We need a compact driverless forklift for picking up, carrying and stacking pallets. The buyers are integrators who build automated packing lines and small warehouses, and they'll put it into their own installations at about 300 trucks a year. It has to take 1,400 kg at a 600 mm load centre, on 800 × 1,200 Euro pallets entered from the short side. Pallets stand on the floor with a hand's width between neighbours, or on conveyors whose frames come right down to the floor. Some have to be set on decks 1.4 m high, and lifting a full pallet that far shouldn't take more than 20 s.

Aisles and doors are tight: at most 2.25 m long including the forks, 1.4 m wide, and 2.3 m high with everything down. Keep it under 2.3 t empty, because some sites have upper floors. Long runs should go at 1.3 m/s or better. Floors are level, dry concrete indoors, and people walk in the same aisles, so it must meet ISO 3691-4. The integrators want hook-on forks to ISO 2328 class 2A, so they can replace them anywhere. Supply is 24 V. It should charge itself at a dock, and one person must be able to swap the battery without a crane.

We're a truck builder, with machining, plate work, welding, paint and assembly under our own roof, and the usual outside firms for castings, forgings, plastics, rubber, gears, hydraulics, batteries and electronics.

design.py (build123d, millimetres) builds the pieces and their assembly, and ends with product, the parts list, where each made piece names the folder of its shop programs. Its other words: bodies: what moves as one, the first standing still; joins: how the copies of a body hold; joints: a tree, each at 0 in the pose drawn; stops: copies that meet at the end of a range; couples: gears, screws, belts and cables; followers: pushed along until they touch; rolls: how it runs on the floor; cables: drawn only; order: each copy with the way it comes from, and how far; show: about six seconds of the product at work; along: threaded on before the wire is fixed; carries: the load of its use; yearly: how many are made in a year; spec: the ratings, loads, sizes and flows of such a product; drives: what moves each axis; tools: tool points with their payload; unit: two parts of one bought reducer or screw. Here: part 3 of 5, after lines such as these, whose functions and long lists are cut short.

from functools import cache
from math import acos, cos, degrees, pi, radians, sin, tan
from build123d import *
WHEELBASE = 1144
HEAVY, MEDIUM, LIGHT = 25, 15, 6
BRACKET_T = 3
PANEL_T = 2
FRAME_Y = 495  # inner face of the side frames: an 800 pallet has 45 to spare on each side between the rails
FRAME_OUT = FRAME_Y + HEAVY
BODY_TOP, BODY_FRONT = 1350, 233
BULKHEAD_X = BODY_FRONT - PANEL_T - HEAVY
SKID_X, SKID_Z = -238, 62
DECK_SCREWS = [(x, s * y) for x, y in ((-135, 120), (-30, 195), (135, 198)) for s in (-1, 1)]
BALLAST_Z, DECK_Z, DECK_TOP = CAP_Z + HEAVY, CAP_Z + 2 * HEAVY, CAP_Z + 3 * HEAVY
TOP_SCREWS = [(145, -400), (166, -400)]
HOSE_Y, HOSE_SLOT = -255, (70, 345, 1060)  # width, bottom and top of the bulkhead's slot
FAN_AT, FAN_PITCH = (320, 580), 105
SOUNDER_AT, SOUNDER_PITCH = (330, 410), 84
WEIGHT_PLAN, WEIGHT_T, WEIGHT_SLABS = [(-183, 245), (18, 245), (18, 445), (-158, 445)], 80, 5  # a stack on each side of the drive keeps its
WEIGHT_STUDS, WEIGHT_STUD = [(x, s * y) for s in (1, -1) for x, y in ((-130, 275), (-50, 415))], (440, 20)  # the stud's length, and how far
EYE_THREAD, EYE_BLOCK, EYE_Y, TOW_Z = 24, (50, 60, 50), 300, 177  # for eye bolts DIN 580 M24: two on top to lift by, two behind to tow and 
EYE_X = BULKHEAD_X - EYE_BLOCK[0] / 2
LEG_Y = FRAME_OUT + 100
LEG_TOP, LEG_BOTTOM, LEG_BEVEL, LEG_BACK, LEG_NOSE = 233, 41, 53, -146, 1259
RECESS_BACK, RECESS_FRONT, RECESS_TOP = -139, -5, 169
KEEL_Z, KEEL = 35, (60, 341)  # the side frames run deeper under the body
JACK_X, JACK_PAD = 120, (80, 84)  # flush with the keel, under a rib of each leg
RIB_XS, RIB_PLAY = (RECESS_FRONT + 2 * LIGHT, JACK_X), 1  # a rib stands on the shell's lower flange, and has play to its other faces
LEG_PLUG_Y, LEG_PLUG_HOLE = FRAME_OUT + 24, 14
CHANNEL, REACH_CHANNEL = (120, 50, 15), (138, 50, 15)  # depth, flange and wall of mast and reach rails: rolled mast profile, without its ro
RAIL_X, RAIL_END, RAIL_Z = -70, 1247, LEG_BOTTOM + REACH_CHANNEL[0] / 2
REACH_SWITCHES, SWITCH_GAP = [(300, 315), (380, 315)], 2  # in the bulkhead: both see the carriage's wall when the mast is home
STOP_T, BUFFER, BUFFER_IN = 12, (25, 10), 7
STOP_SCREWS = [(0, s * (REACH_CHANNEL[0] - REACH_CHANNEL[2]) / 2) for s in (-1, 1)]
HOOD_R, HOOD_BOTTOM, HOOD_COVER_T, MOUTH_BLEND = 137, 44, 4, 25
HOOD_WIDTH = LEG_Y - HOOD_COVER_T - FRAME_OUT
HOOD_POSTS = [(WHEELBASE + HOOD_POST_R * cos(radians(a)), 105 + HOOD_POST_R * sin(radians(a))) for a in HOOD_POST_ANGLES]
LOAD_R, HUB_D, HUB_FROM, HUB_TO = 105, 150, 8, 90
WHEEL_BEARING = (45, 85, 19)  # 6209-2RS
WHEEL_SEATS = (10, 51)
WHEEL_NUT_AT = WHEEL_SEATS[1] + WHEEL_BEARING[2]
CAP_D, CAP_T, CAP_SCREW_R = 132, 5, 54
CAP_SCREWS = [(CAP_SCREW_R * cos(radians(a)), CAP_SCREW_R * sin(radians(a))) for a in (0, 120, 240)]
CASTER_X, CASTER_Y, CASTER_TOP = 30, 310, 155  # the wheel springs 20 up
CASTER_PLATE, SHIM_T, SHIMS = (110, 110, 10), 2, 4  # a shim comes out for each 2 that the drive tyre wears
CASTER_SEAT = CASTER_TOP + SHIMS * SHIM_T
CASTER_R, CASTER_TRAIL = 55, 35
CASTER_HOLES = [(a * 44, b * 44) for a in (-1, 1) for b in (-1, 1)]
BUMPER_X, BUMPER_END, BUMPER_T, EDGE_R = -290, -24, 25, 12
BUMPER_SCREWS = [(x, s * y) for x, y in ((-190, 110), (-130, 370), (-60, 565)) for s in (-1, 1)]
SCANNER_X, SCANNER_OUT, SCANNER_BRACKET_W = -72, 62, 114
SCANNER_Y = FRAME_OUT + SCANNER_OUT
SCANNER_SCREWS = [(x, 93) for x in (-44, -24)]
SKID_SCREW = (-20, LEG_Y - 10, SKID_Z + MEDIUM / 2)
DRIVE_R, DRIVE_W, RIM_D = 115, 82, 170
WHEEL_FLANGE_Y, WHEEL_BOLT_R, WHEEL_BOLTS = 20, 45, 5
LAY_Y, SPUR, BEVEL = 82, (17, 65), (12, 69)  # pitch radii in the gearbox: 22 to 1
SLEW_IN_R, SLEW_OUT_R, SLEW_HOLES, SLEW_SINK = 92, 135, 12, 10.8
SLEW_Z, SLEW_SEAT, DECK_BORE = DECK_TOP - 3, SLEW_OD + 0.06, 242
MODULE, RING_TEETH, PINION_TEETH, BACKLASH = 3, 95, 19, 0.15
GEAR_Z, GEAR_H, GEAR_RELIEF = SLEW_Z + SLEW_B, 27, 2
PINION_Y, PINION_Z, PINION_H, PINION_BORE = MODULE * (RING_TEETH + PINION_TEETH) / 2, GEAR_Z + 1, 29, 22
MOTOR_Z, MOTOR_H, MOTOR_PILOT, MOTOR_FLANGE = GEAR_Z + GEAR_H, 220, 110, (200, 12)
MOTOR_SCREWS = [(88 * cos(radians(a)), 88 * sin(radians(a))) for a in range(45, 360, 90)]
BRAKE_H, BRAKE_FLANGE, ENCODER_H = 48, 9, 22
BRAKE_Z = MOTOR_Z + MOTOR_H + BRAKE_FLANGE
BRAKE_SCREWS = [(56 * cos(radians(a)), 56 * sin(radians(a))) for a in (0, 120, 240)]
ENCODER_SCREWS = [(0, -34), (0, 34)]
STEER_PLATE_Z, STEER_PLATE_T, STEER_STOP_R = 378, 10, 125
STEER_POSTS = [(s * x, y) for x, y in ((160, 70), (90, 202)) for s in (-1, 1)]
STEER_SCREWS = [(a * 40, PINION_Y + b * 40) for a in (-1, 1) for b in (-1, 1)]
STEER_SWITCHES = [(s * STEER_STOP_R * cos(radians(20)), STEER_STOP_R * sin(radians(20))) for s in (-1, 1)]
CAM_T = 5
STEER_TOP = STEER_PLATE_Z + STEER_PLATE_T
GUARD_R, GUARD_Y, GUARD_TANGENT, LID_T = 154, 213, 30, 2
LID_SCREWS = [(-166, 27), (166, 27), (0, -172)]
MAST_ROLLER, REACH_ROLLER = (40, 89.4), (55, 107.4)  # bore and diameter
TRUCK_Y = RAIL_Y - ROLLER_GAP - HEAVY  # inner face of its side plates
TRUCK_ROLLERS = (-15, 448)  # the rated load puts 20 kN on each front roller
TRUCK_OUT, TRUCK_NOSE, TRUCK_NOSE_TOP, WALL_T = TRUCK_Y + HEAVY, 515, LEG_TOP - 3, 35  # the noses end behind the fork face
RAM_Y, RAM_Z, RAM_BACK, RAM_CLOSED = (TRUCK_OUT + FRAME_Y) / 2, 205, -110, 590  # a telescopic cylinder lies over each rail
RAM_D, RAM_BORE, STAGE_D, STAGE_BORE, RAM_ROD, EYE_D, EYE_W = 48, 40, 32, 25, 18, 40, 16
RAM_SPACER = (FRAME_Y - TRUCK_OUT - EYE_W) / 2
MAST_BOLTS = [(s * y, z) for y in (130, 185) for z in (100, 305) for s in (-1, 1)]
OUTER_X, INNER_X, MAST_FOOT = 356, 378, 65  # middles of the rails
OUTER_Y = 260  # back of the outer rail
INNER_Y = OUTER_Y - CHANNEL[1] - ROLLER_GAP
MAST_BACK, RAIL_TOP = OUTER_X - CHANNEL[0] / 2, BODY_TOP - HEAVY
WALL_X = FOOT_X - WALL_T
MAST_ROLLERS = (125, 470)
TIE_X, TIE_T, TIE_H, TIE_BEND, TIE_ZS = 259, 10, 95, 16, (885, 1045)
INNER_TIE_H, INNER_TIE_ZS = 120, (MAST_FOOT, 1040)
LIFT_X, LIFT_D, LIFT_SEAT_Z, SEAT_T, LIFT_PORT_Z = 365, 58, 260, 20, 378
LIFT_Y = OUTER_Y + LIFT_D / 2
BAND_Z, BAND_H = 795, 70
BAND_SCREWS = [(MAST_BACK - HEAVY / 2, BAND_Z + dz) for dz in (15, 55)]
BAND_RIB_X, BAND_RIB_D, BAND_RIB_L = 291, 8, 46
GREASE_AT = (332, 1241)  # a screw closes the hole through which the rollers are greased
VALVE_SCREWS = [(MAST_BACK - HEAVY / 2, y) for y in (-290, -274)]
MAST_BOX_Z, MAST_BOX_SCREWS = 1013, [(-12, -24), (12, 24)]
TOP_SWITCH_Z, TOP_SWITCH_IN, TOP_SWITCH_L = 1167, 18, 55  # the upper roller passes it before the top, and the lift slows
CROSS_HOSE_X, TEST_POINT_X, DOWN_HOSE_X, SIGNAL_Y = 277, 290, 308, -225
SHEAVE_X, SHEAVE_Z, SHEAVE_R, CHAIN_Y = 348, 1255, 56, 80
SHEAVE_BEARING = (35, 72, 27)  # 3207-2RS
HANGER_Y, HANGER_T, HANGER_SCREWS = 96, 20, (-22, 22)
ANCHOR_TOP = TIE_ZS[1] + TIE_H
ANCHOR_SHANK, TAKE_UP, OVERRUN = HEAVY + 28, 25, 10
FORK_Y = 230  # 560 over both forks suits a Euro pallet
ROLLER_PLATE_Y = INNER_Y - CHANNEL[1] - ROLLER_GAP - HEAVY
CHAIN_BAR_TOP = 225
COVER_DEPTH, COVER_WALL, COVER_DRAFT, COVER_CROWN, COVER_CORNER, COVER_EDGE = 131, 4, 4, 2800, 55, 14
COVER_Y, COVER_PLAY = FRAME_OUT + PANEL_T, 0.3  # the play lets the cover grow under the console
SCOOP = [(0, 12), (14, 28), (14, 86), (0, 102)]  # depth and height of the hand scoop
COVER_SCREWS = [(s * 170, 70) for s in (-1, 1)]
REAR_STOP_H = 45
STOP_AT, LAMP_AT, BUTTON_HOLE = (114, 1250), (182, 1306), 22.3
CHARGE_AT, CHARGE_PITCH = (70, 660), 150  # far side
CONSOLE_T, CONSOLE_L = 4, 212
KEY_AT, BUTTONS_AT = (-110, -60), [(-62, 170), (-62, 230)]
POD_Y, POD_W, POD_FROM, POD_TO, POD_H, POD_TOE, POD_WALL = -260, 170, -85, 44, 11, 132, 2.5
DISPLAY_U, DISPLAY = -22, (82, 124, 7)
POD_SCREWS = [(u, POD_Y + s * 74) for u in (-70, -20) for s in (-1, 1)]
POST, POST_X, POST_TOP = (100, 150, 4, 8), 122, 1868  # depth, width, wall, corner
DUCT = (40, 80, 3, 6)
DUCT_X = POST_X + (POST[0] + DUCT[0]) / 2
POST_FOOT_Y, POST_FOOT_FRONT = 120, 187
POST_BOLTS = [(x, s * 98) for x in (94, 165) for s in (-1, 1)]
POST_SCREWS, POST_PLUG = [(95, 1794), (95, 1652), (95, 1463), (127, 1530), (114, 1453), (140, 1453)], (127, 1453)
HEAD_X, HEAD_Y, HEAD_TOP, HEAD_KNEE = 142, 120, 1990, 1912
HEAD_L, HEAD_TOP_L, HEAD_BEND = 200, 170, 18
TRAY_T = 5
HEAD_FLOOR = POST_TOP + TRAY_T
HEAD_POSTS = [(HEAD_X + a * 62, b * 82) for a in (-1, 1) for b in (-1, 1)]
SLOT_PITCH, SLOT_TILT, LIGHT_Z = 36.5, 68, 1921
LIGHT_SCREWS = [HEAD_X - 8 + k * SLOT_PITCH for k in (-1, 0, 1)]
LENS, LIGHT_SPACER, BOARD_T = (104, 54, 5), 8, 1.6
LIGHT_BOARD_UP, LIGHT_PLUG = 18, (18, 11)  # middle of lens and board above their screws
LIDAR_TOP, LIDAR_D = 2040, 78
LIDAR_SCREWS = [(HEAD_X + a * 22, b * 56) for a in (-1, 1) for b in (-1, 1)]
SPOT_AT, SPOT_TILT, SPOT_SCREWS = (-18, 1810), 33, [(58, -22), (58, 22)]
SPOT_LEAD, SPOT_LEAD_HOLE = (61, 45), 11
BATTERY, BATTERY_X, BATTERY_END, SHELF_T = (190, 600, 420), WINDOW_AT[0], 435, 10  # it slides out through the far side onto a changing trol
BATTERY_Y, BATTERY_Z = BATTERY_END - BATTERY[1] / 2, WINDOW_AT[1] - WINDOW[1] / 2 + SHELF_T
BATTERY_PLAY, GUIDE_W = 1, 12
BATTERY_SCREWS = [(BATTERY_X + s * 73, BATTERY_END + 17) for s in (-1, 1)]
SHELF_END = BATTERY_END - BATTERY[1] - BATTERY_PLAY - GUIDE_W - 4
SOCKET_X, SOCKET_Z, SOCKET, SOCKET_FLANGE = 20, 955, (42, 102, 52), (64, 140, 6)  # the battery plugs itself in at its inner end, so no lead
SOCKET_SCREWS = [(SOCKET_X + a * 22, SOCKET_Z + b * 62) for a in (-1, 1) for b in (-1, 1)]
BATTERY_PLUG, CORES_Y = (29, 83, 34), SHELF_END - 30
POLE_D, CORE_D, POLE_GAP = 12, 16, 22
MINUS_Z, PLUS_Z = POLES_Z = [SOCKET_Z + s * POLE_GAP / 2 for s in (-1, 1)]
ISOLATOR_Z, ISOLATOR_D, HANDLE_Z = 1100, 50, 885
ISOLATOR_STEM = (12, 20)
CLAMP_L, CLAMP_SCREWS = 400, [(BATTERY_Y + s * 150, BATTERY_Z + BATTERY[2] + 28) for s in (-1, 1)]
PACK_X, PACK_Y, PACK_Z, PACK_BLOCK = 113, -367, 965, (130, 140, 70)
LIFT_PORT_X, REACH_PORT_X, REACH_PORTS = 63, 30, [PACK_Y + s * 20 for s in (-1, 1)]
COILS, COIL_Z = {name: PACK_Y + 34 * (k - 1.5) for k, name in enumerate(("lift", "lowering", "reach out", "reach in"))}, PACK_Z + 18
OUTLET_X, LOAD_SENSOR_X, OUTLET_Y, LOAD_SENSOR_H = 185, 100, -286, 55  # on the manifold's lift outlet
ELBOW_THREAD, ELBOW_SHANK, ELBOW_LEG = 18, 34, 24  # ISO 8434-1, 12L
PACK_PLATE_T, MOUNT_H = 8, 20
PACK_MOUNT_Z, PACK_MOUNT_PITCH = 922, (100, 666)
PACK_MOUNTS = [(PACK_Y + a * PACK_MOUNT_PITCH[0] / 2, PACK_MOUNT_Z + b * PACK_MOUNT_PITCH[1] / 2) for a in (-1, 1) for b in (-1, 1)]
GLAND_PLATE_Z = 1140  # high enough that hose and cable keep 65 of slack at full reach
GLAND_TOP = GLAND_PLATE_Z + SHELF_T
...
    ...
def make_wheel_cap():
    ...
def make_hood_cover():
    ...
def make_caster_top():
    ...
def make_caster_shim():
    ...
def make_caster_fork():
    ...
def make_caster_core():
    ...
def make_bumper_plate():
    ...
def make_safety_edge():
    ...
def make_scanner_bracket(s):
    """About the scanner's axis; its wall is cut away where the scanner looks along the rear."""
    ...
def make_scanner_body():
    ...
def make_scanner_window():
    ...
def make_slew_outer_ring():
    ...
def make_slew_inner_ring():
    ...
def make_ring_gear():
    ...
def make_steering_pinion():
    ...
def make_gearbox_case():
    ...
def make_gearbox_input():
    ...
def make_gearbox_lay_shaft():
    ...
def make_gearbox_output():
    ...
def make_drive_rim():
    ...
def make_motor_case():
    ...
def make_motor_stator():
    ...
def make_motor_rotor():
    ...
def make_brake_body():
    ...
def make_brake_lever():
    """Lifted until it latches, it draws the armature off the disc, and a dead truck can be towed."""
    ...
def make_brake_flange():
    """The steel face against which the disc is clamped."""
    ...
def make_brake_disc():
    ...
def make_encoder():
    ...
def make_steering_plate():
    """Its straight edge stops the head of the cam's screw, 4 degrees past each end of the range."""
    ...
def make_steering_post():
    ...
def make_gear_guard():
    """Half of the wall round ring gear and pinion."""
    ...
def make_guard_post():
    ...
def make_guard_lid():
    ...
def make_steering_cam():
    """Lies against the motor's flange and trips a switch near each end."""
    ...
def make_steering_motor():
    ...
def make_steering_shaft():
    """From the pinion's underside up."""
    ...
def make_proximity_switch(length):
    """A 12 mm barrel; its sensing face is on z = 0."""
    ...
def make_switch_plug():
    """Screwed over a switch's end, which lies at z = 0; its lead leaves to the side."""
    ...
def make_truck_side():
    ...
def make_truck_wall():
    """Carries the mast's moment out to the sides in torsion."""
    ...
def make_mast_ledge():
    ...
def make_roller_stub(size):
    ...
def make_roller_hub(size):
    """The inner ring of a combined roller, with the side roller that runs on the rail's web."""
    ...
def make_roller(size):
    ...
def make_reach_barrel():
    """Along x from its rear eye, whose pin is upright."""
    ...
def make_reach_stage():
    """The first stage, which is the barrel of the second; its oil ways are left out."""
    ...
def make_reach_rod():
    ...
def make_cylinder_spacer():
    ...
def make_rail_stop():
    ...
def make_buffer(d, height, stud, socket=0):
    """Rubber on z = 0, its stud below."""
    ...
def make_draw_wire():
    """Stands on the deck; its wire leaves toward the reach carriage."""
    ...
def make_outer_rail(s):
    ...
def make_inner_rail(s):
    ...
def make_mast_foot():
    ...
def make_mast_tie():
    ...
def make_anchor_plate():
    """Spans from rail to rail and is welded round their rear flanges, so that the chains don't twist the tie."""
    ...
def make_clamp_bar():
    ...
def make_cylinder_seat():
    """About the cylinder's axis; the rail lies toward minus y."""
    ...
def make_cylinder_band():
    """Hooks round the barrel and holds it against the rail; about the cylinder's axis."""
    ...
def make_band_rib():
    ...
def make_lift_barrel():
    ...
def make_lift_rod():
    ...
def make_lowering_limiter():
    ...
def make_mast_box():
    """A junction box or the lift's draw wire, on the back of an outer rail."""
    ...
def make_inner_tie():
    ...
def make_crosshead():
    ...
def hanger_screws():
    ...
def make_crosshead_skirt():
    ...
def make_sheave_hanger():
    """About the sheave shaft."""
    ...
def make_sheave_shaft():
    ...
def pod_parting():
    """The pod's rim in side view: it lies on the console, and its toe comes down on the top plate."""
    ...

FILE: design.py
def pod_body(inset):
    """In the console's axes, less inset all round; the sides have one degree of draft."""
    top, low, toe, wide = CONSOLE_T + POD_H - inset, -40, pod_parting()[-1], POD_W / 2 - inset
    lean = lambda foot, x: foot[0] + (x - foot[0]) * (low - foot[1]) / (CONSOLE_T + POD_H - foot[1])
    back, ahead, draft = POD_FROM + 8, POD_TO + 4, (top - low) * tan(radians(1))
    with BuildPart() as body:
        extrude(outline(side(POD_Y - POD_W), [(lean(pod_parting()[0], back) + 1.25 * inset, low), (lean(toe, ahead) - inset, low), (ahead - 0.8 * inset, top, 8 - inset), (back + inset / 2, top, 4 - inset)]), 2 * POD_W, dir=Y)
        extrude(outline(front(-POD_W), [(POD_Y + y, z) for y, z in mirrored([(wide, low), (wide - draft, top)])]), 2 * POD_W, dir=X, mode=Mode.INTERSECT)
        fillet([e for e in body.edges() if abs(e.center().Y - POD_Y) > wide - 2 and e.center().Z > low + 1], 3.6 - inset)
        with BuildSketch(level(top - DISPLAY[2])) as floor:
            with Locations((DISPLAY_U, POD_Y)):
                RectangleRounded(DISPLAY[0] + 1 + 2 * inset, DISPLAY[1] + 1 + 2 * inset, 1 + inset)
        extrude(floor.sketch, POD_H, dir=Z, taper=-1, mode=Mode.SUBTRACT)
    return body.part


def below_pod():
    rim = pod_parting()
    with BuildPart() as room:
        extrude(outline(side(POD_Y - POD_W), [(-POD_W, CONSOLE_T), *rim[1:], (POD_W, rim[-1][1]), (POD_W, -POD_W), (-POD_W, -POD_W)]), 2 * POD_W, dir=Y)
    return room.part


def make_display_pod():
    outside, inside, below = pod_body(0), pod_body(POD_WALL), below_pod()
    with BuildPart() as pod:
        add(outside)
        add(inside, mode=Mode.SUBTRACT)
        add(below, mode=Mode.SUBTRACT)
        with Locations(*[(u, y, CONSOLE_T) for u, y in POD_SCREWS]):
            Cone(4, 4.2, POD_H - 1, align=UP)
        drill([(DISPLAY_U - 25, POD_Y, CONSOLE_T + POD_H)], Z, 20, POD_H)
        drill([(u, y, CONSOLE_T) for u, y in POD_SCREWS], -Z, 3.1, 9.5)
    return pod.part


def make_display():
    with BuildPart() as display:
        Box(*DISPLAY, align=DOWN)
    return display.part


def make_stop_body():
    with BuildPart() as body:
        revolve(outline(Plane.XZ, [(0, -13), (11, -13), (11, 0), (14.75, 0), (14.75, 8, 1.2), (0, 8)]), Axis.Z)
    return body.part


def make_stop_head():
    with BuildPart() as head:
        revolve(outline(Plane.XZ, [(0, 8), (15, 8), (16, 18), (18.5, 19), (18.5, 28, 4), (0, 28)]), Axis.Z)
    return head.part


def make_stop_contacts():
    with BuildPart() as contacts:
        block(-14.5, 14.5, -14.5, 14.5, -19, -13)
        with Locations((0, 0, -19)), GridLocations(10, 0, 2, 1):
            Box(9.7, 38, 28, align=DOWN)
    return contacts.part


def make_panel_nut():
    with BuildPart() as nut:
        Cylinder(14.5, 6, align=DOWN)
        with PolarLocations(14.5, 6):
            Cylinder(1.5, 6, align=DOWN, mode=Mode.SUBTRACT)
        Hole(11)
    return nut.part


def make_washer(bore, across_, thick):
    with BuildPart() as washer:
        Cylinder(across_ / 2, thick, align=UP)
        Hole(bore / 2)
    return washer.part


def make_panel_unit(d, height, round_):
    """A lamp, button or key switch with an M22 x 1.5 barrel."""
    with BuildPart() as unit:
        revolve(outline(Plane.XZ, [(0, -38), (10, -38), (10, -14), (11, -14), (11, 0), (d / 2, 0), (d / 2, height, round_), (0, height)]), Axis.Z)
    return unit.part


def make_key():
    """The key's bow and the tag that hangs from it."""
    with BuildPart() as key:
        extrude(outline(side(-1.25), [(-4, 0), (4, 0), (12, 10, 5), (12, 30, 9), (-12, 30, 9), (-12, 10, 5)]), 2.5, dir=Y)
        extrude(outline(side(-1.25), [(-10, 23), (-10, 28), (-20, 28), (-28, 38, 6), (-45, 32, 6), (-56, 22, 2), (-54, 18, 2), (-26, 16, 6), (-18, 23)]), 2.5, dir=Y)
    return key.part


def make_charge_block():
    with BuildPart() as plate:
        with BuildSketch():
            RectangleRounded(CHARGE_PITCH + 30, 80, 10)
        extrude(amount=12)
        drill([(s * CHARGE_PITCH / 2, 0, 12) for s in SIDES], Z, CLEAR[6], 12)
    return plate.part


def make_charge_contact():
    with BuildPart() as contact:
        Box(110, 22, 3, align=UP)
    return contact.part


# ======== Post and head

def tube(size, length):
    depth, width, wall, corner = size
    with BuildSketch() as section:
        RectangleRounded(depth, width, corner)
        RectangleRounded(depth - 2 * wall, width - 2 * wall, corner - wall, mode=Mode.SUBTRACT)
    extrude(section.sketch, length, dir=Z)


def make_post():
    foot = BODY_TOP + MEDIUM
    with BuildPart() as post:
        tube(POST, POST_TOP - foot)
        drill([(x - POST_X, -POST[1] / 2, z - foot) for x, z in POST_SCREWS], -Y, 3, POST[2])
        drill([(POST_PLUG[0] - POST_X, -POST[1] / 2, POST_PLUG[1] - foot)], -Y, 8, POST[2])
    return post.part


def make_post_duct():
    with BuildPart() as duct:
        tube(DUCT, POST_TOP - BODY_TOP)
    return duct.part

def make_post_foot():
    back, duct = POST_X - POST[0] / 2, DUCT_X - DUCT[0] / 2
    with BuildPart() as foot:
        extrude(outline(level(BODY_TOP), across([(back, POST_FOOT_Y, 8), (POST_FOOT_FRONT, POST_FOOT_Y, 8), (POST_FOOT_FRONT, DUCT[1] / 2 + 0.5), (duct, DUCT[1] / 2 + 0.5)])), MEDIUM, dir=Z)
        countersink([(x, y, BODY_TOP + MEDIUM) for x, y in POST_BOLTS], Z, 10, MEDIUM)
        drill([(POST_X, 0, BODY_TOP + MEDIUM)], Z, 40, MEDIUM)  # drain
    return foot.part


def head_profile(inset):
    top = HEAD_TOP - inset
    return [(HEAD_X - HEAD_TOP_L / 2, top), (HEAD_X - HEAD_L / 2, HEAD_KNEE), (HEAD_X - HEAD_L / 2, POST_TOP), (HEAD_X + HEAD_L / 2, POST_TOP), (HEAD_X + HEAD_L / 2, HEAD_KNEE), (HEAD_X + HEAD_TOP_L / 2, top)]


def make_head_tray():
    y, floor = HEAD_Y - PANEL_T - 0.5, HEAD_FLOOR
    with BuildPart() as tray:
        extrude(strip(side(-y), head_profile(PANEL_T + 1.5), TRAY_T, TRAY_T), 2 * y, dir=Y)
        fillet([e for e in tray.edges() if e.center().Z > HEAD_TOP - 6 and abs(e.length - TRAY_T) < 0.01], HEAD_BEND)
        with BuildSketch(level(floor)):
            with Locations((DUCT_X + 6, 0)):
                RectangleRounded(20, 66, 8)
        extrude(amount=-TRAY_T, mode=Mode.SUBTRACT)
        drill([(x, y, floor) for x, y in LIDAR_SCREWS + SPOT_SCREWS], Z, 5, TRAY_T)
        drill([(x, y, floor) for x, y in HEAD_POSTS], Z, CLEAR[6], TRAY_T)
        drill([(*SPOT_LEAD, floor)], Z, SPOT_LEAD_HOLE, TRAY_T)
    return tray.part


def make_head_hood():
    with BuildPart() as hood:
        extrude(strip(front(0), [(HEAD_Y, POST_TOP), (HEAD_Y, HEAD_TOP), (-HEAD_Y, HEAD_TOP), (-HEAD_Y, POST_TOP)], PANEL_T, HEAD_BEND), 2 * HEAD_X, dir=X)
        knee, top = HEAD_TOP - HEAD_BEND - PANEL_T, HEAD_TOP_L / 2 + 2
        half = [(HEAD_L / 2, POST_TOP), (HEAD_L / 2, HEAD_KNEE), (top, knee), (top, HEAD_TOP)]
        extrude(outline(side(-HEAD_Y), [(HEAD_X + x, z) for x, z in mirrored(half)]), 2 * HEAD_Y, dir=Y, mode=Mode.INTERSECT)
        with BuildSketch(side(0)):
            for k in range(-2, 3):
                with Locations((HEAD_X + k * SLOT_PITCH, 1937 if abs(k) == 2 else 1946)):
                    SlotOverall(42, 9, rotation=SLOT_TILT) if abs(k) == 2 else RectangleRounded(28, 15, 3, rotation=SLOT_TILT)
            with Locations(*[(x, LIGHT_Z) for x in LIGHT_SCREWS]):
                Circle(CLEAR[5] / 2)
        extrude(amount=HEAD_Y, both=True, mode=Mode.SUBTRACT)
        drill([(HEAD_X, 0, HEAD_TOP)], Z, LIDAR_D + 3, PANEL_T)
    return hood.part


def make_head_post():
    with BuildPart() as post:
        Cylinder(6, HEAD_TOP - PANEL_T - HEAD_FLOOR, align=UP)
        chamfer(post.edges().filter_by(GeomType.CIRCLE), 0.5)
        tap([(0, 0, 0)], -Z, 6, 12)
    return post.part


def light_plate(thick, hole):
    with BuildSketch() as plate:
        RectangleRounded(LENS[0], LENS[1], 3)
        with Locations((0, -LIGHT_BOARD_UP)), GridLocations(SLOT_PITCH, 0, len(LIGHT_SCREWS), 1):
            Circle(hole / 2, mode=Mode.SUBTRACT)
    extrude(plate.sketch, thick, dir=Z)


def make_light_lens():
    with BuildPart() as lens:
        light_plate(LENS[2], CLEAR[5])
    return lens.part


def make_light_board():
    with BuildPart() as board:
        light_plate(BOARD_T, 5.3)
    return board.part


def make_lidar_body():
    floor = HEAD_FLOOR
    with BuildPart() as body:
        block(HEAD_X - 42, HEAD_X + 42, -44, 44, floor, HEAD_TOP - 8)
        fillet(body.edges().filter_by(Axis.Z), 10)
        block(HEAD_X - 40, HEAD_X + 40, -63, 63, floor, floor + 5)
        rod((HEAD_X, 0, HEAD_TOP - 8), Z, LIDAR_D, 12)
        drill([(x, y, floor + 5) for x, y in LIDAR_SCREWS], Z, CLEAR[5], 5)
    return body.part


def make_lidar_window():
    with BuildPart() as window:
        rod((HEAD_X, 0, HEAD_TOP + 4), Z, 66, LIDAR_TOP - HEAD_TOP - 15)
    return window.part


def make_lidar_cap():
    with BuildPart() as cap:
        revolve(outline(Plane.XZ, [(0, -11), (LIDAR_D / 2, -11), (LIDAR_D / 2, 0, 7), (0, 0)]), Axis.Z)
    return cap.part


SPOT = seat((SPOT_AT[0], 0, SPOT_AT[1]), (-cos(radians(SPOT_TILT)), 0, -sin(radians(SPOT_TILT))))


def make_spot_lamp():
    with BuildPart() as lamp:
        section = Plane(origin=SPOT.position, x_dir=Y, z_dir=Y.cross(Plane(SPOT).z_dir))
        revolve(outline(section, [(0, -3), (30, -3), (30, 0), (34, 0), (33, -22, 60), (27, -50, 12), (16, -58), (14, -76, 4), (0, -76)]), Axis(SPOT.position, Plane(SPOT).z_dir))
        block(20, 68, -30, 30, POST_TOP - 3, POST_TOP)
        block(28, 48, -12, 12, POST_TOP - 22, POST_TOP - 3)
        rod((50, -17, 1846), Y, 18, 34)
        rod((42, -22, 1826), Y, 15, 44)  # clamp screw of the swivel
        with Locations(SPOT * Pos(0, 0, -50)), PolarLocations(27, 10):
            Box(9, 3, 18, mode=Mode.SUBTRACT)  # cooling fins
        drill([(x, y, POST_TOP) for x, y in SPOT_SCREWS], Z, CLEAR[5], 3)
    return lamp.part


# ======== Battery, power pack and electrics

def make_battery():
    """Handle, foot and isolator are at the end behind the door; at the other is the plug, with the poles sunk in it."""
    with BuildPart() as battery:
        with Locations((BATTERY_X, BATTERY_Y, BATTERY_Z)):
            Box(*BATTERY, align=UP)
        fillet(battery.edges().filter_by(Axis.Z), 6)
        with Locations(seat((SOCKET_X, BATTERY_END - BATTERY[1], SOCKET_Z), -Y, X)):
            Box(*BATTERY_PLUG, align=UP)
        chamfer(battery.faces().sort_by(Axis.Y)[0].edges(), 3)
        drill([(SOCKET_X, BATTERY_END - BATTERY[1] - BATTERY_PLUG[2], z) for z in POLES_Z], -Y, POLE_D, 20, sink=POLE_D + 4)
        for s in SIDES:
            rod((BATTERY_X + s * 52, BATTERY_END, HANDLE_Z), Y, 14, 42)
        rod((BATTERY_X - 62, BATTERY_END + 42, HANDLE_Z), X, 18, 124)
        rod((BATTERY_X, BATTERY_END, ISOLATOR_Z), Y, ISOLATOR_D, COVER_Y + PANEL_T - BATTERY_END)
        drill([(BATTERY_X, COVER_Y + PANEL_T, ISOLATOR_Z)], Y, *ISOLATOR_STEM)
        block(BATTERY_SCREWS[0][0] - 12, BATTERY_SCREWS[1][0] + 12, BATTERY_END, BATTERY_SCREWS[0][1] + 12, BATTERY_Z, BATTERY_Z + 6)
        drill([(x, y, BATTERY_Z + 6) for x, y in BATTERY_SCREWS], Z, CLEAR[8], 6)
    return battery.part


def make_socket_contact():
    """A pin along z, with a crimp barrel for its core."""
    sunk = SHELF_END - CORES_Y
    with BuildPart() as contact:
        Cylinder(POLE_D / 2, sunk, align=DOWN)
        chamfer(contact.faces().sort_by(Axis.Z)[-1].edges(), 1.5)
        rod((CORE_D / 2, 0, -sunk), -X, CORE_D, (CORE_D + SOCKET[0]) / 2)
    return contact.part


def make_battery_socket():
    """Its flange lies on z = 0, its mouth looks along z."""
    flange, (width, height, length), pin = SOCKET_FLANGE[2], BATTERY_PLUG, make_socket_contact()
    with BuildPart() as socket_:
        with BuildSketch():
            RectangleRounded(*SOCKET_FLANGE[:2], 5)
        extrude(amount=flange)
        with BuildSketch():
            RectangleRounded(*SOCKET[:2], 3)
        extrude(amount=-SOCKET[2])
        with Locations((0, 0, flange)):
            Box(width + 1, height + 1, length - 9, align=DOWN, mode=Mode.SUBTRACT)
        chamfer(socket_.faces().sort_by(Axis.Z)[-1].inner_wires()[0].edges(), 3)
        drill([(x - SOCKET_X, z - SOCKET_Z, flange) for x, z in SOCKET_SCREWS], Z, CLEAR[5], flange)
        with GridLocations(0, POLE_GAP, 1, 2):
            add(pin, mode=Mode.SUBTRACT)
    return socket_.part


def make_isolator_knob():
    with BuildPart() as knob:
        Cylinder(ISOLATOR_D / 2, 6, align=UP)
        rod((0, 0, 0), -Z, *ISOLATOR_STEM)
        extrude(outline(side(-5), mirrored([(ISOLATOR_D / 2 - 1, 6), (ISOLATOR_D / 2 - 3, 26, 5)])), 10, dir=Y)
        drill([(12, 5, 16)], Y, 8, 10)  # for a padlock
    return knob.part


def make_battery_clamp():
    """The battery slides in under it, and cannot lift out of its guide."""
    top = BATTERY_Z + BATTERY[2] + BATTERY_PLAY
    with BuildPart() as clamp:
        extrude(strip(side(BATTERY_Y - CLAMP_L / 2), [(BULKHEAD_X - 70, top), (BULKHEAD_X, top), (BULKHEAD_X, top + 42)], BRACKET_T, BRACKET_T), CLAMP_L, dir=Y)
        drill([(BULKHEAD_X, y, z) for y, z in CLAMP_SCREWS], X, CLEAR[8], BRACKET_T)
    return clamp.part


def make_gland_plate():
    """The loops of the lift hose and the mast cable hang from it; its near edge falls back from the pack's hose."""
    back, edge = LIFT_PORT_X - 22, HOSE_Y - 21
    with BuildPart() as plate:
        extrude(outline(level(GLAND_PLATE_Z), [(back, edge, 8), (2 * LIFT_PORT_X - back, edge), (BULKHEAD_X, HOSE_Y), (BULKHEAD_X, SIGNAL_Y + 30), (back, SIGNAL_Y + 17, 8)]), SHELF_T, dir=Z)
        drill([(LIFT_PORT_X, SIGNAL_Y, GLAND_TOP)], Z, 16, SHELF_T)  # M16 x 1.5
        drill([(LIFT_PORT_X, HOSE_Y, GLAND_TOP)], Z, ELBOW_THREAD + 0.5, SHELF_T)
    return plate.part


def make_hose_elbow():
    """A bulkhead fitting: the hose hangs from its shank, and its other leg looks along x."""
    with BuildPart() as elbow:
        with BuildSketch():
            RegularPolygon(12, 6, major_radius=False)
        extrude(amount=6)
        Box(19, 19, ELBOW_LEG + 10, align=UP)
        rod((0, 0, ELBOW_LEG), X, ELBOW_THREAD, ELBOW_LEG)
        rod((0, 0, 0), -Z, ELBOW_THREAD, ELBOW_SHANK)
    return elbow.part


def make_cable_gland():
    with BuildPart() as gland:
        with BuildSketch():
            RegularPolygon(10, 6, major_radius=False)
        extrude(amount=5)
        revolve(outline(Plane.XZ, [(0, -10), (8, -10), (8, 0), (9.5, 0), (9.5, 22, 4), (0, 22)]), Axis.Z)
        drill([(0, 0, 22)], Z, 10.2, 32)
    return gland.part


def make_pack_plate():
    x = BULKHEAD_X - MOUNT_H
    with BuildPart() as plate:
        with BuildSketch(front(x)):
            with Locations((PACK_Y, PACK_MOUNT_Z)):
                RectangleRounded(*[pitch + 30 for pitch in PACK_MOUNT_PITCH], 10)
        extrude(amount=-PACK_PLATE_T)
        drill([(x, y, z) for y, z in PACK_MOUNTS], X, CLEAR[8], PACK_PLATE_T)
        countersink([(x, y, z) for y, z in PACK_SCREWS], X, 8, PACK_PLATE_T)
    return plate.part


def make_pack_block():
    """Gear pump and both reliefs; for the lift a check valve, the lift valve and the proportional lowering valve; for the reach the directional valve and both holding valves."""
    depth, width, height = PACK_BLOCK
    outlet, sensor, y = OUTLET_X - PACK_X, LOAD_SENSOR_X - PACK_X, OUTLET_Y - PACK_Y
    with BuildPart() as manifold:
        Box(*PACK_BLOCK)
        for name, coil in COILS.items():
            rod((-depth / 2, coil - PACK_Y, COIL_Z - PACK_Z), -X, 36 if name == "lowering" else 30, 45)
        rod((0, -width / 2, 15), -Y, 20, 16)  # screw that lowers the forks by hand
        block(REACH_PORT_X - PACK_X - 14, 0, -36, 36, -height / 2, -5)
        for port in REACH_PORTS:
            rod((REACH_PORT_X - PACK_X, port - PACK_Y, -height / 2), -Z, 14, 20)
        block(sensor - 12, outlet + 12, width / 2, y + 12, -12, 12)
        rod((outlet, y, 12), Z, 18, 20)  # lift port
        drill([(sensor, y, 12)], Z, 14, 12)  # M14 x 1.5, for the load sensor
        drill([(depth / 2, screw - PACK_Y, 0) for screw, _ in PACK_SCREWS], X, 8, 16)
    return manifold.part


def make_load_sensor():
    """Reads the pressure in the lift cylinders."""
    with BuildPart() as sensor:
        with BuildSketch():
            RegularPolygon(9.5, 6, major_radius=False)
        extrude(amount=9)
        revolve(outline(Plane.XZ, [(0, -10), (7, -10, -1), (7, 0), (9, 0), (9, LOAD_SENSOR_H - 12, -2), (6, LOAD_SENSOR_H - 12), (6, LOAD_SENSOR_H), (0, LOAD_SENSOR_H)]), Axis.Z)
    return sensor.part


def make_pack_motor():
    with BuildPart() as motor:
        revolve(outline(Plane.XZ, [(0, 0), (54, 0), (54, 14), (62, 14), (62, 225, 8), (0, 225)]), Axis.Z)
        for s in SIDES:
            rod((-50, s * 18, 160), -X, 10, 22)
    return motor.part


def make_pack_tank():
    """Holds 5 litres, of which the four cylinders draw 3.3."""
    with BuildPart() as tank:
        rod((0, 0, 0), -Z, 104, 24)
        with BuildSketch(level(-24)):
            with Locations((0, -18)):
                RectangleRounded(124, 170, 15)
        extrude(amount=-280)
        rod((0, -87, -24), Z, 28, 26)  # filler and breather
    return tank.part


def module_screws(name):
    y, z, width, height, _ = MODULES[name]
    corners = [(a, b) for a in SIDES for b in SIDES if width > 120 or a == b]
    return [(y + a * (width / 2 - MODULE_EAR), z + b * (height / 2 - MODULE_EAR)) for a, b in corners]


def make_module(name):
    """A cased unit on a flange, with a row of plugs on its top and bottom."""
    y, z, width, height, depth = MODULES[name]
    body = width - 4 * MODULE_EAR
    with BuildPart() as unit:
        Box(width, height, 4, align=UP)
        Box(body, height - 16, depth - 6, align=UP)
        Box(body - 6, height, 28, align=UP)
        with Locations((0, 0, depth - 6)), GridLocations(12, 0, int(body // 12), 1):
            Box(3, height - 24, 6, align=UP)
        drill([(y - a, b - z, 4) for a, b in module_screws(name)], Z, CLEAR[5], 4)
    return unit.part


def io_screws():
    return [(IO_AT[0] + a, IO_AT[1] + b) for a, b in IO_HOLES]


def make_electrical_plate():
    with BuildPart() as plate:
        with BuildSketch(front(PLATE_X)):
            with Locations((0, (PLATE_Z + PLATE_TOP) / 2)):
                RectangleRounded(2 * FRAME_OUT - 8, PLATE_TOP - PLATE_Z, 8)
        extrude(amount=PLATE_T)
        drill([(PLATE_X, y, z) for y, z in PLATE_SCREWS], -X, CLEAR[6], PLATE_T)
        drill([(PLATE_X, y, z) for y, z in GROMMETS], -X, GROMMET_HOLE, PLATE_T)
        drill([(PLATE_X, y, z) for name in MODULES for y, z in module_screws(name)], -X, 5, PLATE_T)
        drill([(PLATE_X, y, z) for y, z in io_screws()], -X, 3, PLATE_T)
    return plate.part


def make_grommet(hole, wall, lip):
    r = hole / 2
    with BuildPart() as grommet:
        revolve(outline(Plane.XZ, [(r - 3, -wall - 2), (r + lip, -wall - 2), (r + lip, -wall), (r, -wall), (r, 0), (r + lip, 0), (r + lip, 2), (r - 3, 2)]), Axis.Z)
    return grommet.part


def make_io_board():
    with BuildPart() as board:
        with BuildSketch():
            RectangleRounded(*IO_BOARD, 3)
            with Locations(*IO_HOLES):
                Circle(1.6, mode=Mode.SUBTRACT)
        extrude(amount=BOARD_T)
    return board.part


def make_fan():
    with BuildPart() as fan:
        with BuildSketch():
            RectangleRounded(120, 120, 6)
            Circle(56, mode=Mode.SUBTRACT)
            Circle(22)
        extrude(amount=25)
        with Locations((0, 0, 1)), GridLocations(0, 10, 1, 11):
            Box(116, 2, 2)  # finger guard
        with Locations((0, 0, 14)), PolarLocations(37, 7):
            Box(34, 22, 1.5, rotation=(35, 0, 0))
        drill([(a * FAN_PITCH / 2, b * FAN_PITCH / 2, 25) for a in SIDES for b in SIDES], Z, CLEAR[4], 25)
    return fan.part


def make_sounder():
    with BuildPart() as sounder:
        with BuildSketch():
            SlotOverall(SOUNDER_PITCH + 14, 20)
        extrude(amount=3)
        Cylinder(34, 36, align=UP)
        drill([(0, 0, 36)], Z, 40, 8)
        drill([(s * SOUNDER_PITCH / 2, 0, 3) for s in SIDES], Z, CLEAR[4], 3)
    return sounder.part


# ======== Screws and nuts

def socket(top, key, depth):
    with BuildSketch(level(top)) as hexagon:
        RegularPolygon(key / 2, 6, major_radius=False)
    extrude(hexagon.sketch, depth, dir=-Z, mode=Mode.SUBTRACT)


def make_cap_screw(d, length):
    head, key = CAP_HEAD[d]
    with BuildPart() as screw:
        revolve(outline(Plane.XZ, [(0, -length), (d / 2, -length, -0.1 * d), (d / 2, 0), (head / 2, 0), (head / 2, d, -0.1 * d), (0, d)]), Axis.Z)
        socket(d, key, 0.55 * d)
    return screw.part


def make_button_screw(d, length):
    head, key = BUTTON_HEAD[d]
    with BuildPart() as screw:
        revolve(outline(Plane.XZ, [(0, -length), (d / 2, -length, -0.1 * d), (d / 2, 0), (head / 2, 0), (head / 2, 0.55 * d, 0.45 * d), (0, 0.55 * d)]), Axis.Z)
        socket(0.55 * d, key, 0.35 * d)
    return screw.part


def make_flat_screw(d, length):
    head, key = FLAT_HEAD[d]
    with BuildPart() as screw:
        revolve(outline(Plane.XZ, [(0, -length), (d / 2, -length, -0.1 * d), (d / 2, (d - head) / 2), (head / 2, 0), (0, 0)]), Axis.Z)
        socket(0, key, 0.4 * d)
    return screw.part


def make_tapping_screw():
    with BuildPart() as screw:
        revolve(outline(Plane.XZ, [(0, -13), (0.4, -13), (1.95, -9.9), (1.95, 0), (3.7, 0), (3.7, 1.9), (2.45, 3.2), (0, 3.2)]), Axis.Z)
        socket(3.2, 2.5, 1.7)
    return screw.part


def make_set_screw(d, length):
    with BuildPart() as screw:
        revolve(outline(Plane.XZ, [(0, -length), (d / 2, -length, -0.1 * d), (d / 2, 0), (0, 0)]), Axis.Z)
        socket(0, d / 2, d / 2)
    return screw.part


def make_stud(d, length):
    with BuildPart() as stud:
        Cylinder(d / 2, length, align=UP)
        chamfer(stud.edges().filter_by(GeomType.CIRCLE), 0.1 * d)
    return stud.part


def make_nut(d, flats, height):
    with BuildPart() as nut:
        with BuildSketch():
            RegularPolygon(flats / 2, 6, major_radius=False)
            Circle(d / 2, mode=Mode.SUBTRACT)
        extrude(amount=height)
    return nut.part


def make_lock_nut():
    """ISO 7040 M5."""
    with BuildPart() as nut:
        add(make_nut(5, *NUT[5]))
        with Locations((0, 0, NUT[5][1])):
            Cone(3.75, 3.2, 1.5, align=UP)
        Hole(2.5)
    return nut.part


def make_standoff():
    """M3, male and female."""
    with BuildPart() as standoff:
        with BuildSketch():
            RegularPolygon(2.75, 6, major_radius=False)
        extrude(amount=IO_STANDOFF)
        Cylinder(1.5, 6, align=DOWN)
        drill([(0, 0, IO_STANDOFF)], Z, 3, 7)
    return standoff.part


# ======== Places

def rear(y, z, x=PLATE_X):
    """On a face that looks to the rear: its y runs up."""
    return seat((x, y, z), -X, -Y)


def outward(s, x, y, z, along=X):
    return seat((x, s * y, z), Y * s, along)


def turned(s):
    return Rot(0, 0, 0 if s > 0 else 180)


def flipped(s):
    return Rot(0 if s > 0 else 180, 0, 0)


def upright(points, z, piece):
    return [Pos(x, y, z) * piece for x, y in points]


def hanging(points, z, piece):
    return [seat((x, y, z), -Z) * piece for x, y in points]


LOAD_WHEELS = [outward(s, WHEELBASE, FRAME_OUT, LOAD_R, -Z) for s in SIDES]
EYES = [Pos(EYE_X, s * EYE_Y, BODY_TOP) for s in SIDES]
CASTERS = [Pos(CASTER_X, s * CASTER_Y, 0) for s in SIDES]
CASTER_WHEELS = [caster * seat((-CASTER_TRAIL, 0, CASTER_R), Y) for caster in CASTERS]
SCANNERS = [Pos(SCANNER_X, s * SCANNER_Y, 0) * turned(s) for s in SIDES]
RAIL_ENDS = [seat((RAIL_END, s * (FRAME_Y - REACH_CHANNEL[1] / 2), RAIL_Z), X, Y * s) for s in SIDES]
DRIVE_WHEEL = seat((0, 0, DRIVE_R), Y, X)
PINION = Pos(0, PINION_Y, PINION_Z) * Rot(0, 0, 270 + (90 * RING_TEETH / 360 - 0.5) % 1 * 360 / PINION_TEETH)  # a tooth in the ring's gap
RAMS = [Pos(RAM_BACK, s * RAM_Y, RAM_Z) * flipped(-s) for s in SIDES]
RAM_PIVOTS = [(RAM_BACK, s * RAM_Y) for s in SIDES]
RAM_SEATS = [outward(s, RAM_BACK + RAM_CLOSED, TRUCK_OUT, RAM_Z) for s in SIDES]
REACH_ROLLERS = [outward(s, x, TRUCK_OUT, RAIL_Z) for s in SIDES for x in TRUCK_ROLLERS]
ROLLERS = [outward(s, x, y, z, Z) for x, y in ((OUTER_X, INNER_Y), (INNER_X, ROLLER_PLATE_Y + HEAVY)) for s in SIDES for z in MAST_ROLLERS]
BANDS = [Pos(LIFT_X, s * LIFT_Y, BAND_Z + BAND_H / 2) * flipped(s) for s in SIDES]
TOP_SEAT = rear(CHANNEL[1] - OUTER_Y - TOP_SWITCH_IN, TOP_SWITCH_Z, MAST_BACK)
TOP_SWITCH = TOP_SEAT * Pos(0, 0, 1 - CHANNEL[2])
LIFTS = [Pos(LIFT_X, s * LIFT_Y, LIFT_SEAT_Z) for s in SIDES]
MAST_BOXES = [rear(s * (OUTER_Y - CHANNEL[1] / 2), MAST_BOX_Z, MAST_BACK) for s in SIDES]
SHEAVES = [outward(s, SHEAVE_X, CHAIN_Y, SHEAVE_Z) for s in SIDES]
SHEAVE_SHAFT = seat((SHEAVE_X, 0, SHEAVE_Z), Y, X)
ANCHORS = [Pos(x, s * CHAIN_Y, z) for x, z in ((SHEAVE_X - SHEAVE_R, ANCHOR_TOP), (SHEAVE_X + SHEAVE_R, CHAIN_BAR_TOP)) for s in SIDES]
ADJUSTERS = [anchor * Pos(0, 0, TAKE_UP) for anchor in ANCHORS[2:]]
ELBOW = seat((LIFT_PORT_X, HOSE_Y, GLAND_TOP), Z, (OUTLET_X - LIFT_PORT_X, OUTLET_Y - HOSE_Y, 0))
GLANDS = [Pos(LIFT_PORT_X, SIGNAL_Y, GLAND_TOP), seat((MAST_BACK - HEAVY / 2, SIGNAL_Y, BAND_Z), -Z, Y), Pos(SHEAVE_X - SHEAVE_R, 0, ANCHOR_TOP)]
FORKS = [Pos(0, s * FORK_Y, 0) for s in SIDES]
STOPS = [outward(s, STOP_AT[0], COVER_Y + 1, STOP_AT[1]) for s in SIDES] + [COVER * BROW_FACE * Pos(REAR_STOP_H, 0, 0)]
LAMPS = [outward(s, LAMP_AT[0], COVER_Y, LAMP_AT[1]) for s in SIDES]
CONTROLS = [CONSOLE * Pos(u, y, CONSOLE_T) for u, y in [KEY_AT, *BUTTONS_AT]]
PANEL_NUTS = [p * Pos(0, 0, -t) for p, t in zip(STOPS + LAMPS + CONTROLS, [PANEL_T + 1] * 2 + [COVER_WALL] + [PANEL_T] * 2 + [CONSOLE_T] * 3)]
COVER_SEATS = [COVER * rear(y, h, SCOOP[1][0] - COVER_DEPTH) for y, h in COVER_SCREWS]
CHARGER = outward(1, CHARGE_AT[0], COVER_Y, CHARGE_AT[1])
LIGHTS = [seat((LIGHT_SCREWS[1], s * (HEAD_Y - PANEL_T), LIGHT_Z + LIGHT_BOARD_UP), -Y * s, X * s) for s in SIDES]
LIGHT_BOARDS = [light * Pos(0, 0, LENS[2] + LIGHT_SPACER + BOARD_T) * Rot(0, 180, 0) for light in LIGHTS]
LIGHT_HOLES = [light * Pos(k * SLOT_PITCH, -LIGHT_BOARD_UP, 0) for light in LIGHTS for k in (-1, 0, 1)]
PACK = Pos(PACK_X, PACK_Y, PACK_Z)
IO = rear(*IO_AT, PLATE_X - IO_STANDOFF)

if __name__ == "__main__":
    frame, rail, rib, hood, axle, caster_plate = make_side_frame(), make_reach_rail(), make_leg_rib(), make_wheel_hood(), make_stub_axle(), make_caster_plate()
    hood_post, cover_bracket, hub, load_tyre, cap, hood_cover = make_hood_post(), make_cover_bracket(), make_load_hub(), make_tyre(LOAD_R, HUB_D - TYRE_GRIP, 80), make_wheel_cap(), make_hood_cover()
    wheel_rings = [make_bearing_ring(WHEEL_BEARING, outer) for outer in (False, True)]
    sheave_rings = [make_bearing_ring(SHEAVE_BEARING, outer) for outer in (False, True)]
    cap_screw, button_screw, flat_screw = cache(make_cap_screw), cache(make_button_screw), cache(make_flat_screw)

    def each(piece, places):
        return [place * piece for place in places]

    assembly = Compound(children=[
        make_skid_plate(),  # Skid plate-1
        make_slot_plate(),  # Slot plate-1
        make_rear_block(),  # Rear block-1
        *upright(RAM_PIVOTS, RAM_Z - EYE_W / 2, make_cylinder_lug()),  # Cylinder lug
        *[Pos(0, s * (FRAME_Y + HEAVY / 2), 0) * frame for s in SIDES],  # Side frame
        make_floor_plate(),  # Floor plate-1
        make_deck_bearer(),  # Deck bearer-1
        *each(make_counterweight(), [Pos(0, 0, DECK_Z + (k + 0.5) * WEIGHT_T) * flipped(s) for s in SIDES for k in range(WEIGHT_SLABS)]),  # Counterweight
        *upright(WEIGHT_STUDS, DECK_Z - WEIGHT_STUD[1], make_stud(16, WEIGHT_STUD[0])),  # Counterweight stud
        *upright(WEIGHT_STUDS, DECK_Z + WEIGHT_SLABS * WEIGHT_T, make_nut(16, *NUT[16])),  # Counterweight nut
        make_drive_deck(),  # Drive deck-1
        *upright(DECK_SCREWS, DECK_TOP, cap_screw(12, 45)),  # Deck screw
        make_bulkhead(),  # Bulkhead-1
        make_top_plate(),  # Top plate-1
        *upright(TOP_SCREWS, BODY_TOP, button_screw(4, 8)),  # Top screw
        *each(make_lifting_block(), EYES),  # Lifting block
        *each(make_set_screw(EYE_THREAD, 25), EYES + [seat(*tow_point(s)) for s in SIDES]),  # Eye plug
        make_battery_shelf(),  # Battery shelf-1
        make_battery_guide(),  # Battery guide-1
        make_socket_plate(),  # Socket plate-1
        make_gland_plate(),  # Gland plate-1
        CONSOLE * make_console_bar(),  # Console bar-1
        *[Pos(0, y, 0) * cover_bracket for y, _ in COVER_SCREWS],  # Cover bracket
        *[Pos(0, s * CASTER_Y, CASTER_SEAT + MEDIUM / 2) * caster_plate for s in SIDES],  # Caster plate
        *[seat((RAIL_X, s * FRAME_Y, RAIL_Z), X, Z * -s) * rail for s in SIDES],  # Reach rail
        *each(make_rail_cover(), [Pos(0, s * (FRAME_Y - REACH_CHANNEL[1] / 2), 0) for s in SIDES]),  # Rail cover
        make_leg_shell(-1),  # Near leg shell-1
        make_leg_shell(1),  # Far leg shell-1
        *upright([(SCANNER_X, s * LEG_PLUG_Y) for s in SIDES], LEG_TOP, make_leg_plug()),  # Leg plug
        *[Pos(x, 0, 0) * turned(s) * rib for x in RIB_XS for s in SIDES],  # Leg rib
        *upright([(JACK_X, s * (FRAME_OUT + JACK_PAD[1] / 2)) for s in SIDES], KEEL_Z, make_jack_pad()),  # Jack pad
        *[Pos(WHEELBASE, s * (FRAME_OUT + HOOD_WIDTH / 2), LOAD_R) * hood for s in SIDES],  # Wheel hood

        *[outward(s, x, FRAME_OUT, z) * hood_post for s in SIDES for x, z in HOOD_POSTS],  # Hood post
        *each(axle, LOAD_WHEELS),  # Stub axle

        *each(hub, LOAD_WHEELS),  # Load hub
        *[wheel * Pos(0, 0, (HUB_FROM + HUB_TO) / 2) * load_tyre for wheel in LOAD_WHEELS],  # Load tyre
        *[wheel * Pos(0, 0, z) * wheel_rings[0] for wheel in LOAD_WHEELS for z in WHEEL_SEATS],  # Wheel bearing inner ring
        *[wheel * Pos(0, 0, z) * wheel_rings[1] for wheel in LOAD_WHEELS for z in WHEEL_SEATS],  # Wheel bearing outer ring
        *each(make_wheel_spacer(), [wheel * Pos(0, 0, WHEEL_SEATS[0] + WHEEL_BEARING[2]) for wheel in LOAD_WHEELS]),  # Wheel spacer
        *each(make_wheel_nut(), [wheel * Pos(0, 0, WHEEL_NUT_AT) for wheel in LOAD_WHEELS]),  # Wheel nut
        *[wheel * Pos(0, 0, HUB_TO) * cap for wheel in LOAD_WHEELS],  # Wheel cap
        *[wheel * Pos(x, y, HUB_TO + CAP_T) * flat_screw(5, 12) for wheel in LOAD_WHEELS for x, y in CAP_SCREWS],  # Wheel cap screw
        *[Pos(0, s * (LEG_Y - HOOD_COVER_T / 2), 0) * hood_cover for s in SIDES],  # Hood cover
        *[outward(s, x, LEG_Y, z) * button_screw(6, 12) for s in SIDES for x, z in HOOD_POSTS],  # Hood screw
        *each(make_caster_top(), CASTERS),  # Caster top
        *each(make_caster_shim(), [caster * Pos(0, 0, CASTER_TOP + k * SHIM_T) for caster in CASTERS for k in range(SHIMS)]),  # Caster shim
        *each(make_caster_fork(), CASTERS),  # Caster fork
        *each(make_caster_core(), [wheel * Pos(0, 0, -21.5) for wheel in CASTER_WHEELS]),  # Caster core
        *each(make_tyre(CASTER_R, 66, 40), CASTER_WHEELS),  # Caster tyre
        *hanging([(CASTER_X + x, s * CASTER_Y + y) for s in SIDES for x, y in CASTER_HOLES], CASTER_TOP - 6, button_screw(8, 25)),  # Caster screw
        make_bumper_plate(),  # Bumper plate-1
        make_safety_edge(),  # Safety edge-1
        *hanging(BUMPER_SCREWS, SKID_Z - BUMPER_T, flat_screw(10, 35)),  # Bumper screw
        *[outward(s, *SKID_SCREW) * cap_screw(5, 10) for s in SIDES],  # Skid screw
        Pos(SCANNER_X, -SCANNER_Y, 0) * make_scanner_bracket(-1),  # Near scanner bracket-1
        Pos(SCANNER_X, SCANNER_Y, 0) * make_scanner_bracket(1),  # Far scanner bracket-1
        *each(make_scanner_body(), SCANNERS),  # Scanner body
        *each(make_scanner_window(), SCANNERS),  # Scanner window
        *[scanner * Pos(s * 18, 0, RECESS_TOP - 1) * button_screw(4, 8) for scanner in SCANNERS for s in SIDES],  # Scanner screw
        *[outward(s, x, FRAME_OUT + BRACKET_T, z) * button_screw(6, 16) for s in SIDES for x, z in SCANNER_SCREWS],  # Scanner bracket screw

        Pos(0, 0, SLEW_Z) * make_slew_outer_ring(),  # Slewing outer ring-1
        Pos(0, 0, SLEW_Z) * make_slew_inner_ring(),  # Slewing inner ring-1
        *upright(ring(SLEW_OUT_R, SLEW_HOLES), GEAR_Z - SLEW_SINK, cap_screw(10, 40)),  # Slewing screw
        make_gearbox_case(),  # Gearbox case-1
        make_gearbox_input(),  # Gearbox input-1
        Pos(0, LAY_Y, 0) * make_gearbox_lay_shaft(),  # Gearbox lay shaft-1
        DRIVE_WHEEL * make_gearbox_output(),  # Gearbox output-1
        DRIVE_WHEEL * make_drive_rim(),  # Drive rim-1
        DRIVE_WHEEL * make_tyre(DRIVE_R, RIM_D - TYRE_GRIP, DRIVE_W, 48),  # Drive tyre-1
        *[DRIVE_WHEEL * screw for screw in hanging(ring(WHEEL_BOLT_R, WHEEL_BOLTS), WHEEL_FLANGE_Y - 14, cap_screw(12, 30))],  # Wheel bolt
        Pos(0, 0, GEAR_Z) * make_ring_gear(),  # Ring gear-1
        *upright(ring(SLEW_IN_R, SLEW_HOLES), MOTOR_Z - SLEW_SINK, cap_screw(10, 70)),  # Ring gear screw
        Pos(0, 0, MOTOR_Z) * make_motor_case(),  # Traction motor case-1
        Pos(0, 0, MOTOR_Z) * make_motor_stator(),  # Traction motor stator-1
        Pos(0, 0, MOTOR_Z) * make_motor_rotor(),  # Traction motor rotor-1
        *upright(MOTOR_SCREWS, MOTOR_Z + MOTOR_FLANGE[1], cap_screw(8, 30)),  # Motor screw
        Pos(0, 0, BRAKE_Z) * make_brake_flange(),  # Brake flange-1
        Pos(0, 0, BRAKE_Z) * make_brake_body(),  # Brake body-1
        Pos(0, 0, BRAKE_Z) * make_brake_lever(),  # Brake lever-1
        Pos(0, 0, BRAKE_Z) * make_brake_disc(),  # Brake disc-1
        *upright(BRAKE_SCREWS, BRAKE_Z + BRAKE_H, cap_screw(6, 70)),  # Brake screw
        Pos(0, 0, BRAKE_Z + BRAKE_H) * make_encoder(),  # Traction encoder-1
        *upright(ENCODER_SCREWS, BRAKE_Z + BRAKE_H + 3, cap_screw(4, 10)),  # Encoder screw
        Pos(0, 0, MOTOR_Z) * make_steering_cam(),  # Steering cam-1
        Pos(0, -STEER_STOP_R, MOTOR_Z + CAM_T) * cap_screw(10, 25),  # Cam screw-1
        *each(make_gear_guard(), [Pos(0, 0, (DECK_TOP + STEER_PLATE_Z - 1) / 2) * Rot(0, turn, 0) for turn in (0, 180)]),  # Gear guard
        Pos(*LID_SCREWS[2], DECK_TOP) * make_guard_post(),  # Guard post-1
        make_guard_lid(),  # Guard lid-1
        *upright(LID_SCREWS, STEER_TOP + LID_T, button_screw(6, 12)),  # Lid screw
        *upright(STEER_POSTS, DECK_TOP, make_steering_post()),  # Steering post
        make_steering_plate(),  # Steering plate-1
        *upright(STEER_POSTS, STEER_TOP, cap_screw(10, 100)),  # Steering post screw
        Pos(0, PINION_Y, STEER_TOP) * make_steering_motor(),  # Steering motor-1
        PINION * make_steering_shaft(),  # Steering motor shaft-1
        PINION * make_steering_pinion(),  # Steering pinion-1
        PINION * Pos(0, 0, -END_WASHER_T) * make_washer(8.4, 30, END_WASHER_T),  # Pinion washer-1
        PINION * seat((0, 0, -END_WASHER_T), -Z) * cap_screw(8, 20),  # Pinion screw-1
        *upright(STEER_SCREWS, STEER_TOP + 10, cap_screw(6, 20)),  # Steering motor screw
        *upright(STEER_SWITCHES, STEER_PLATE_Z, make_proximity_switch(45)),  # Steering switch

        *each(make_reach_barrel(), RAMS),  # Reach barrel
        *each(make_reach_stage(), RAMS),  # Reach stage
        *each(make_reach_rod(), RAMS),  # Reach rod
        *upright(RAM_PIVOTS, RAM_Z + EYE_W / 2, cap_screw(16, 40)),  # Pivot screw
        *each(make_cylinder_spacer(), RAM_SEATS),  # Cylinder spacer
        *[place * Pos(0, 0, RAM_SPACER + EYE_W) * cap_screw(16, 55) for place in RAM_SEATS],  # Cylinder screw
        *each(make_truck_side(), [Pos(0, s * (TRUCK_Y + HEAVY / 2), 0) for s in SIDES]),  # Truck side
        make_truck_wall(),  # Truck wall-1
        make_mast_ledge(),  # Mast ledge-1
        *each(make_roller_stub(REACH_ROLLER), REACH_ROLLERS),  # Reach roller stub
        *each(make_roller_hub(REACH_ROLLER), REACH_ROLLERS),  # Reach roller hub
        *each(make_roller(REACH_ROLLER), REACH_ROLLERS),  # Reach roller
        *each(make_roller_stub(MAST_ROLLER), ROLLERS),  # Roller stub
        *each(make_roller_hub(MAST_ROLLER), ROLLERS),  # Roller hub
        *each(make_roller(MAST_ROLLER), ROLLERS),  # Roller
        *each(make_rail_stop(), RAIL_ENDS),  # Rail stop
        *each(make_buffer(*BUFFER, 6), [end * seat((-BUFFER_IN, 0, 0), -Z) for end in RAIL_ENDS]),  # Buffer
        *[end * Pos(x, y, STOP_T) * flat_screw(8, 25) for end in RAIL_ENDS for x, y in STOP_SCREWS],  # Rail stop screw
        *each(make_proximity_switch(45), [rear(y, z, WALL_X - SWITCH_GAP) for y, z in REACH_SWITCHES]),  # Reach switch
        make_draw_wire(),  # Reach draw wire-1
        *upright(WIRE_SCREWS, DECK_TOP + 4, cap_screw(6, 20)),  # Draw wire screw

        Pos(OUTER_X, -OUTER_Y, MAST_FOOT) * make_outer_rail(-1),  # Near outer rail-1
        Pos(OUTER_X, OUTER_Y, MAST_FOOT) * make_outer_rail(1),  # Far outer rail-1
        *[outward(s, GREASE_AT[0], OUTER_Y, GREASE_AT[1]) * button_screw(5, 10) for s in SIDES],  # Grease screw
        make_mast_foot(),  # Mast foot-1
        *[rear(y, z, WALL_X) * flat_screw(16, 60) for y, z in MAST_BOLTS],  # Mast bolt
        *each(make_mast_tie(), [Pos(0, 0, z) for z in TIE_ZS]),  # Mast tie
        make_anchor_plate(),  # Anchor plate-1
        make_clamp_bar(),  # Clamp bar-1
        *each(make_cylinder_seat(), [lift * turned(s) for s, lift in zip(SIDES, LIFTS)]),  # Cylinder seat
        *each(make_lift_barrel(), LIFTS),  # Lift barrel
        *each(make_washer(10.5, 30, END_WASHER_T), [lift * Pos(0, 0, -SEAT_T - END_WASHER_T) for lift in LIFTS]),  # Seat washer
        *[lift * seat((0, 0, -SEAT_T - END_WASHER_T), -Z) * cap_screw(10, 25) for lift in LIFTS],  # Seat screw
        *each(make_lift_rod(), LIFTS),  # Lift rod
        *[Pos(LIFT_X, s * LIFT_Y, BODY_TOP) * flat_screw(12, 45) for s in SIDES],  # Rod screw
        *each(make_cylinder_band(), BANDS),  # Cylinder band
        *each(make_band_rib(), [band * seat((BAND_RIB_X - LIFT_X, (LIFT_D + BAND_RIB_D) / 2 + BRACKET_T, 0), X) for band in BANDS]),  # Band rib
        *[outward(s, x, LIFT_Y + LIFT_D / 2 + BRACKET_T, z) * button_screw(8, 16) for s in SIDES for x, z in BAND_SCREWS],  # Band screw
        make_lowering_limiter(),  # Lowering limiter-1
        *hanging(VALVE_SCREWS, BAND_Z - 35, cap_screw(6, 45)),  # Valve screw
        MAST_BOXES[0] * make_mast_box(),  # Mast junction box-1
        MAST_BOXES[1] * make_mast_box(),  # Lift draw wire-1
        *[box * Pos(-y, z, 19) * cap_screw(4, 25) for box in MAST_BOXES for y, z in MAST_BOX_SCREWS],  # Mast box screw
        TOP_SWITCH * make_proximity_switch(TOP_SWITCH_L),  # Top switch-1
        TOP_SWITCH * Pos(0, 0, TOP_SWITCH_L) * make_switch_plug(),  # Switch plug-1
        *each(make_nut(12, *SWITCH_NUT), [*[Pos(x, y, STEER_TOP) for x, y in STEER_SWITCHES], *[rear(y, z, BULKHEAD_X) for y, z in REACH_SWITCHES], TOP_SEAT]),  # Switch nut
        Pos(INNER_X, -INNER_Y, MAST_FOOT) * make_inner_rail(-1),  # Near inner rail-1
        Pos(INNER_X, INNER_Y, MAST_FOOT) * make_inner_rail(1),  # Far inner rail-1
        *each(make_inner_tie(), [Pos(INNER_X - CHANNEL[0] / 2, 0, z) for z in INNER_TIE_ZS]),  # Inner tie
        make_crosshead(),  # Crosshead-1
        make_crosshead_skirt(),  # Crosshead skirt-1
        *each(make_sheave_hanger(), [Pos(SHEAVE_X, s * (HANGER_Y + HANGER_T / 2), SHEAVE_Z) for s in SIDES]),  # Sheave hanger
        *upright(hanger_screws(), BODY_TOP, flat_screw(12, 45)),  # Hanger screw
        SHEAVE_SHAFT * make_sheave_shaft(),  # Sheave shaft-1
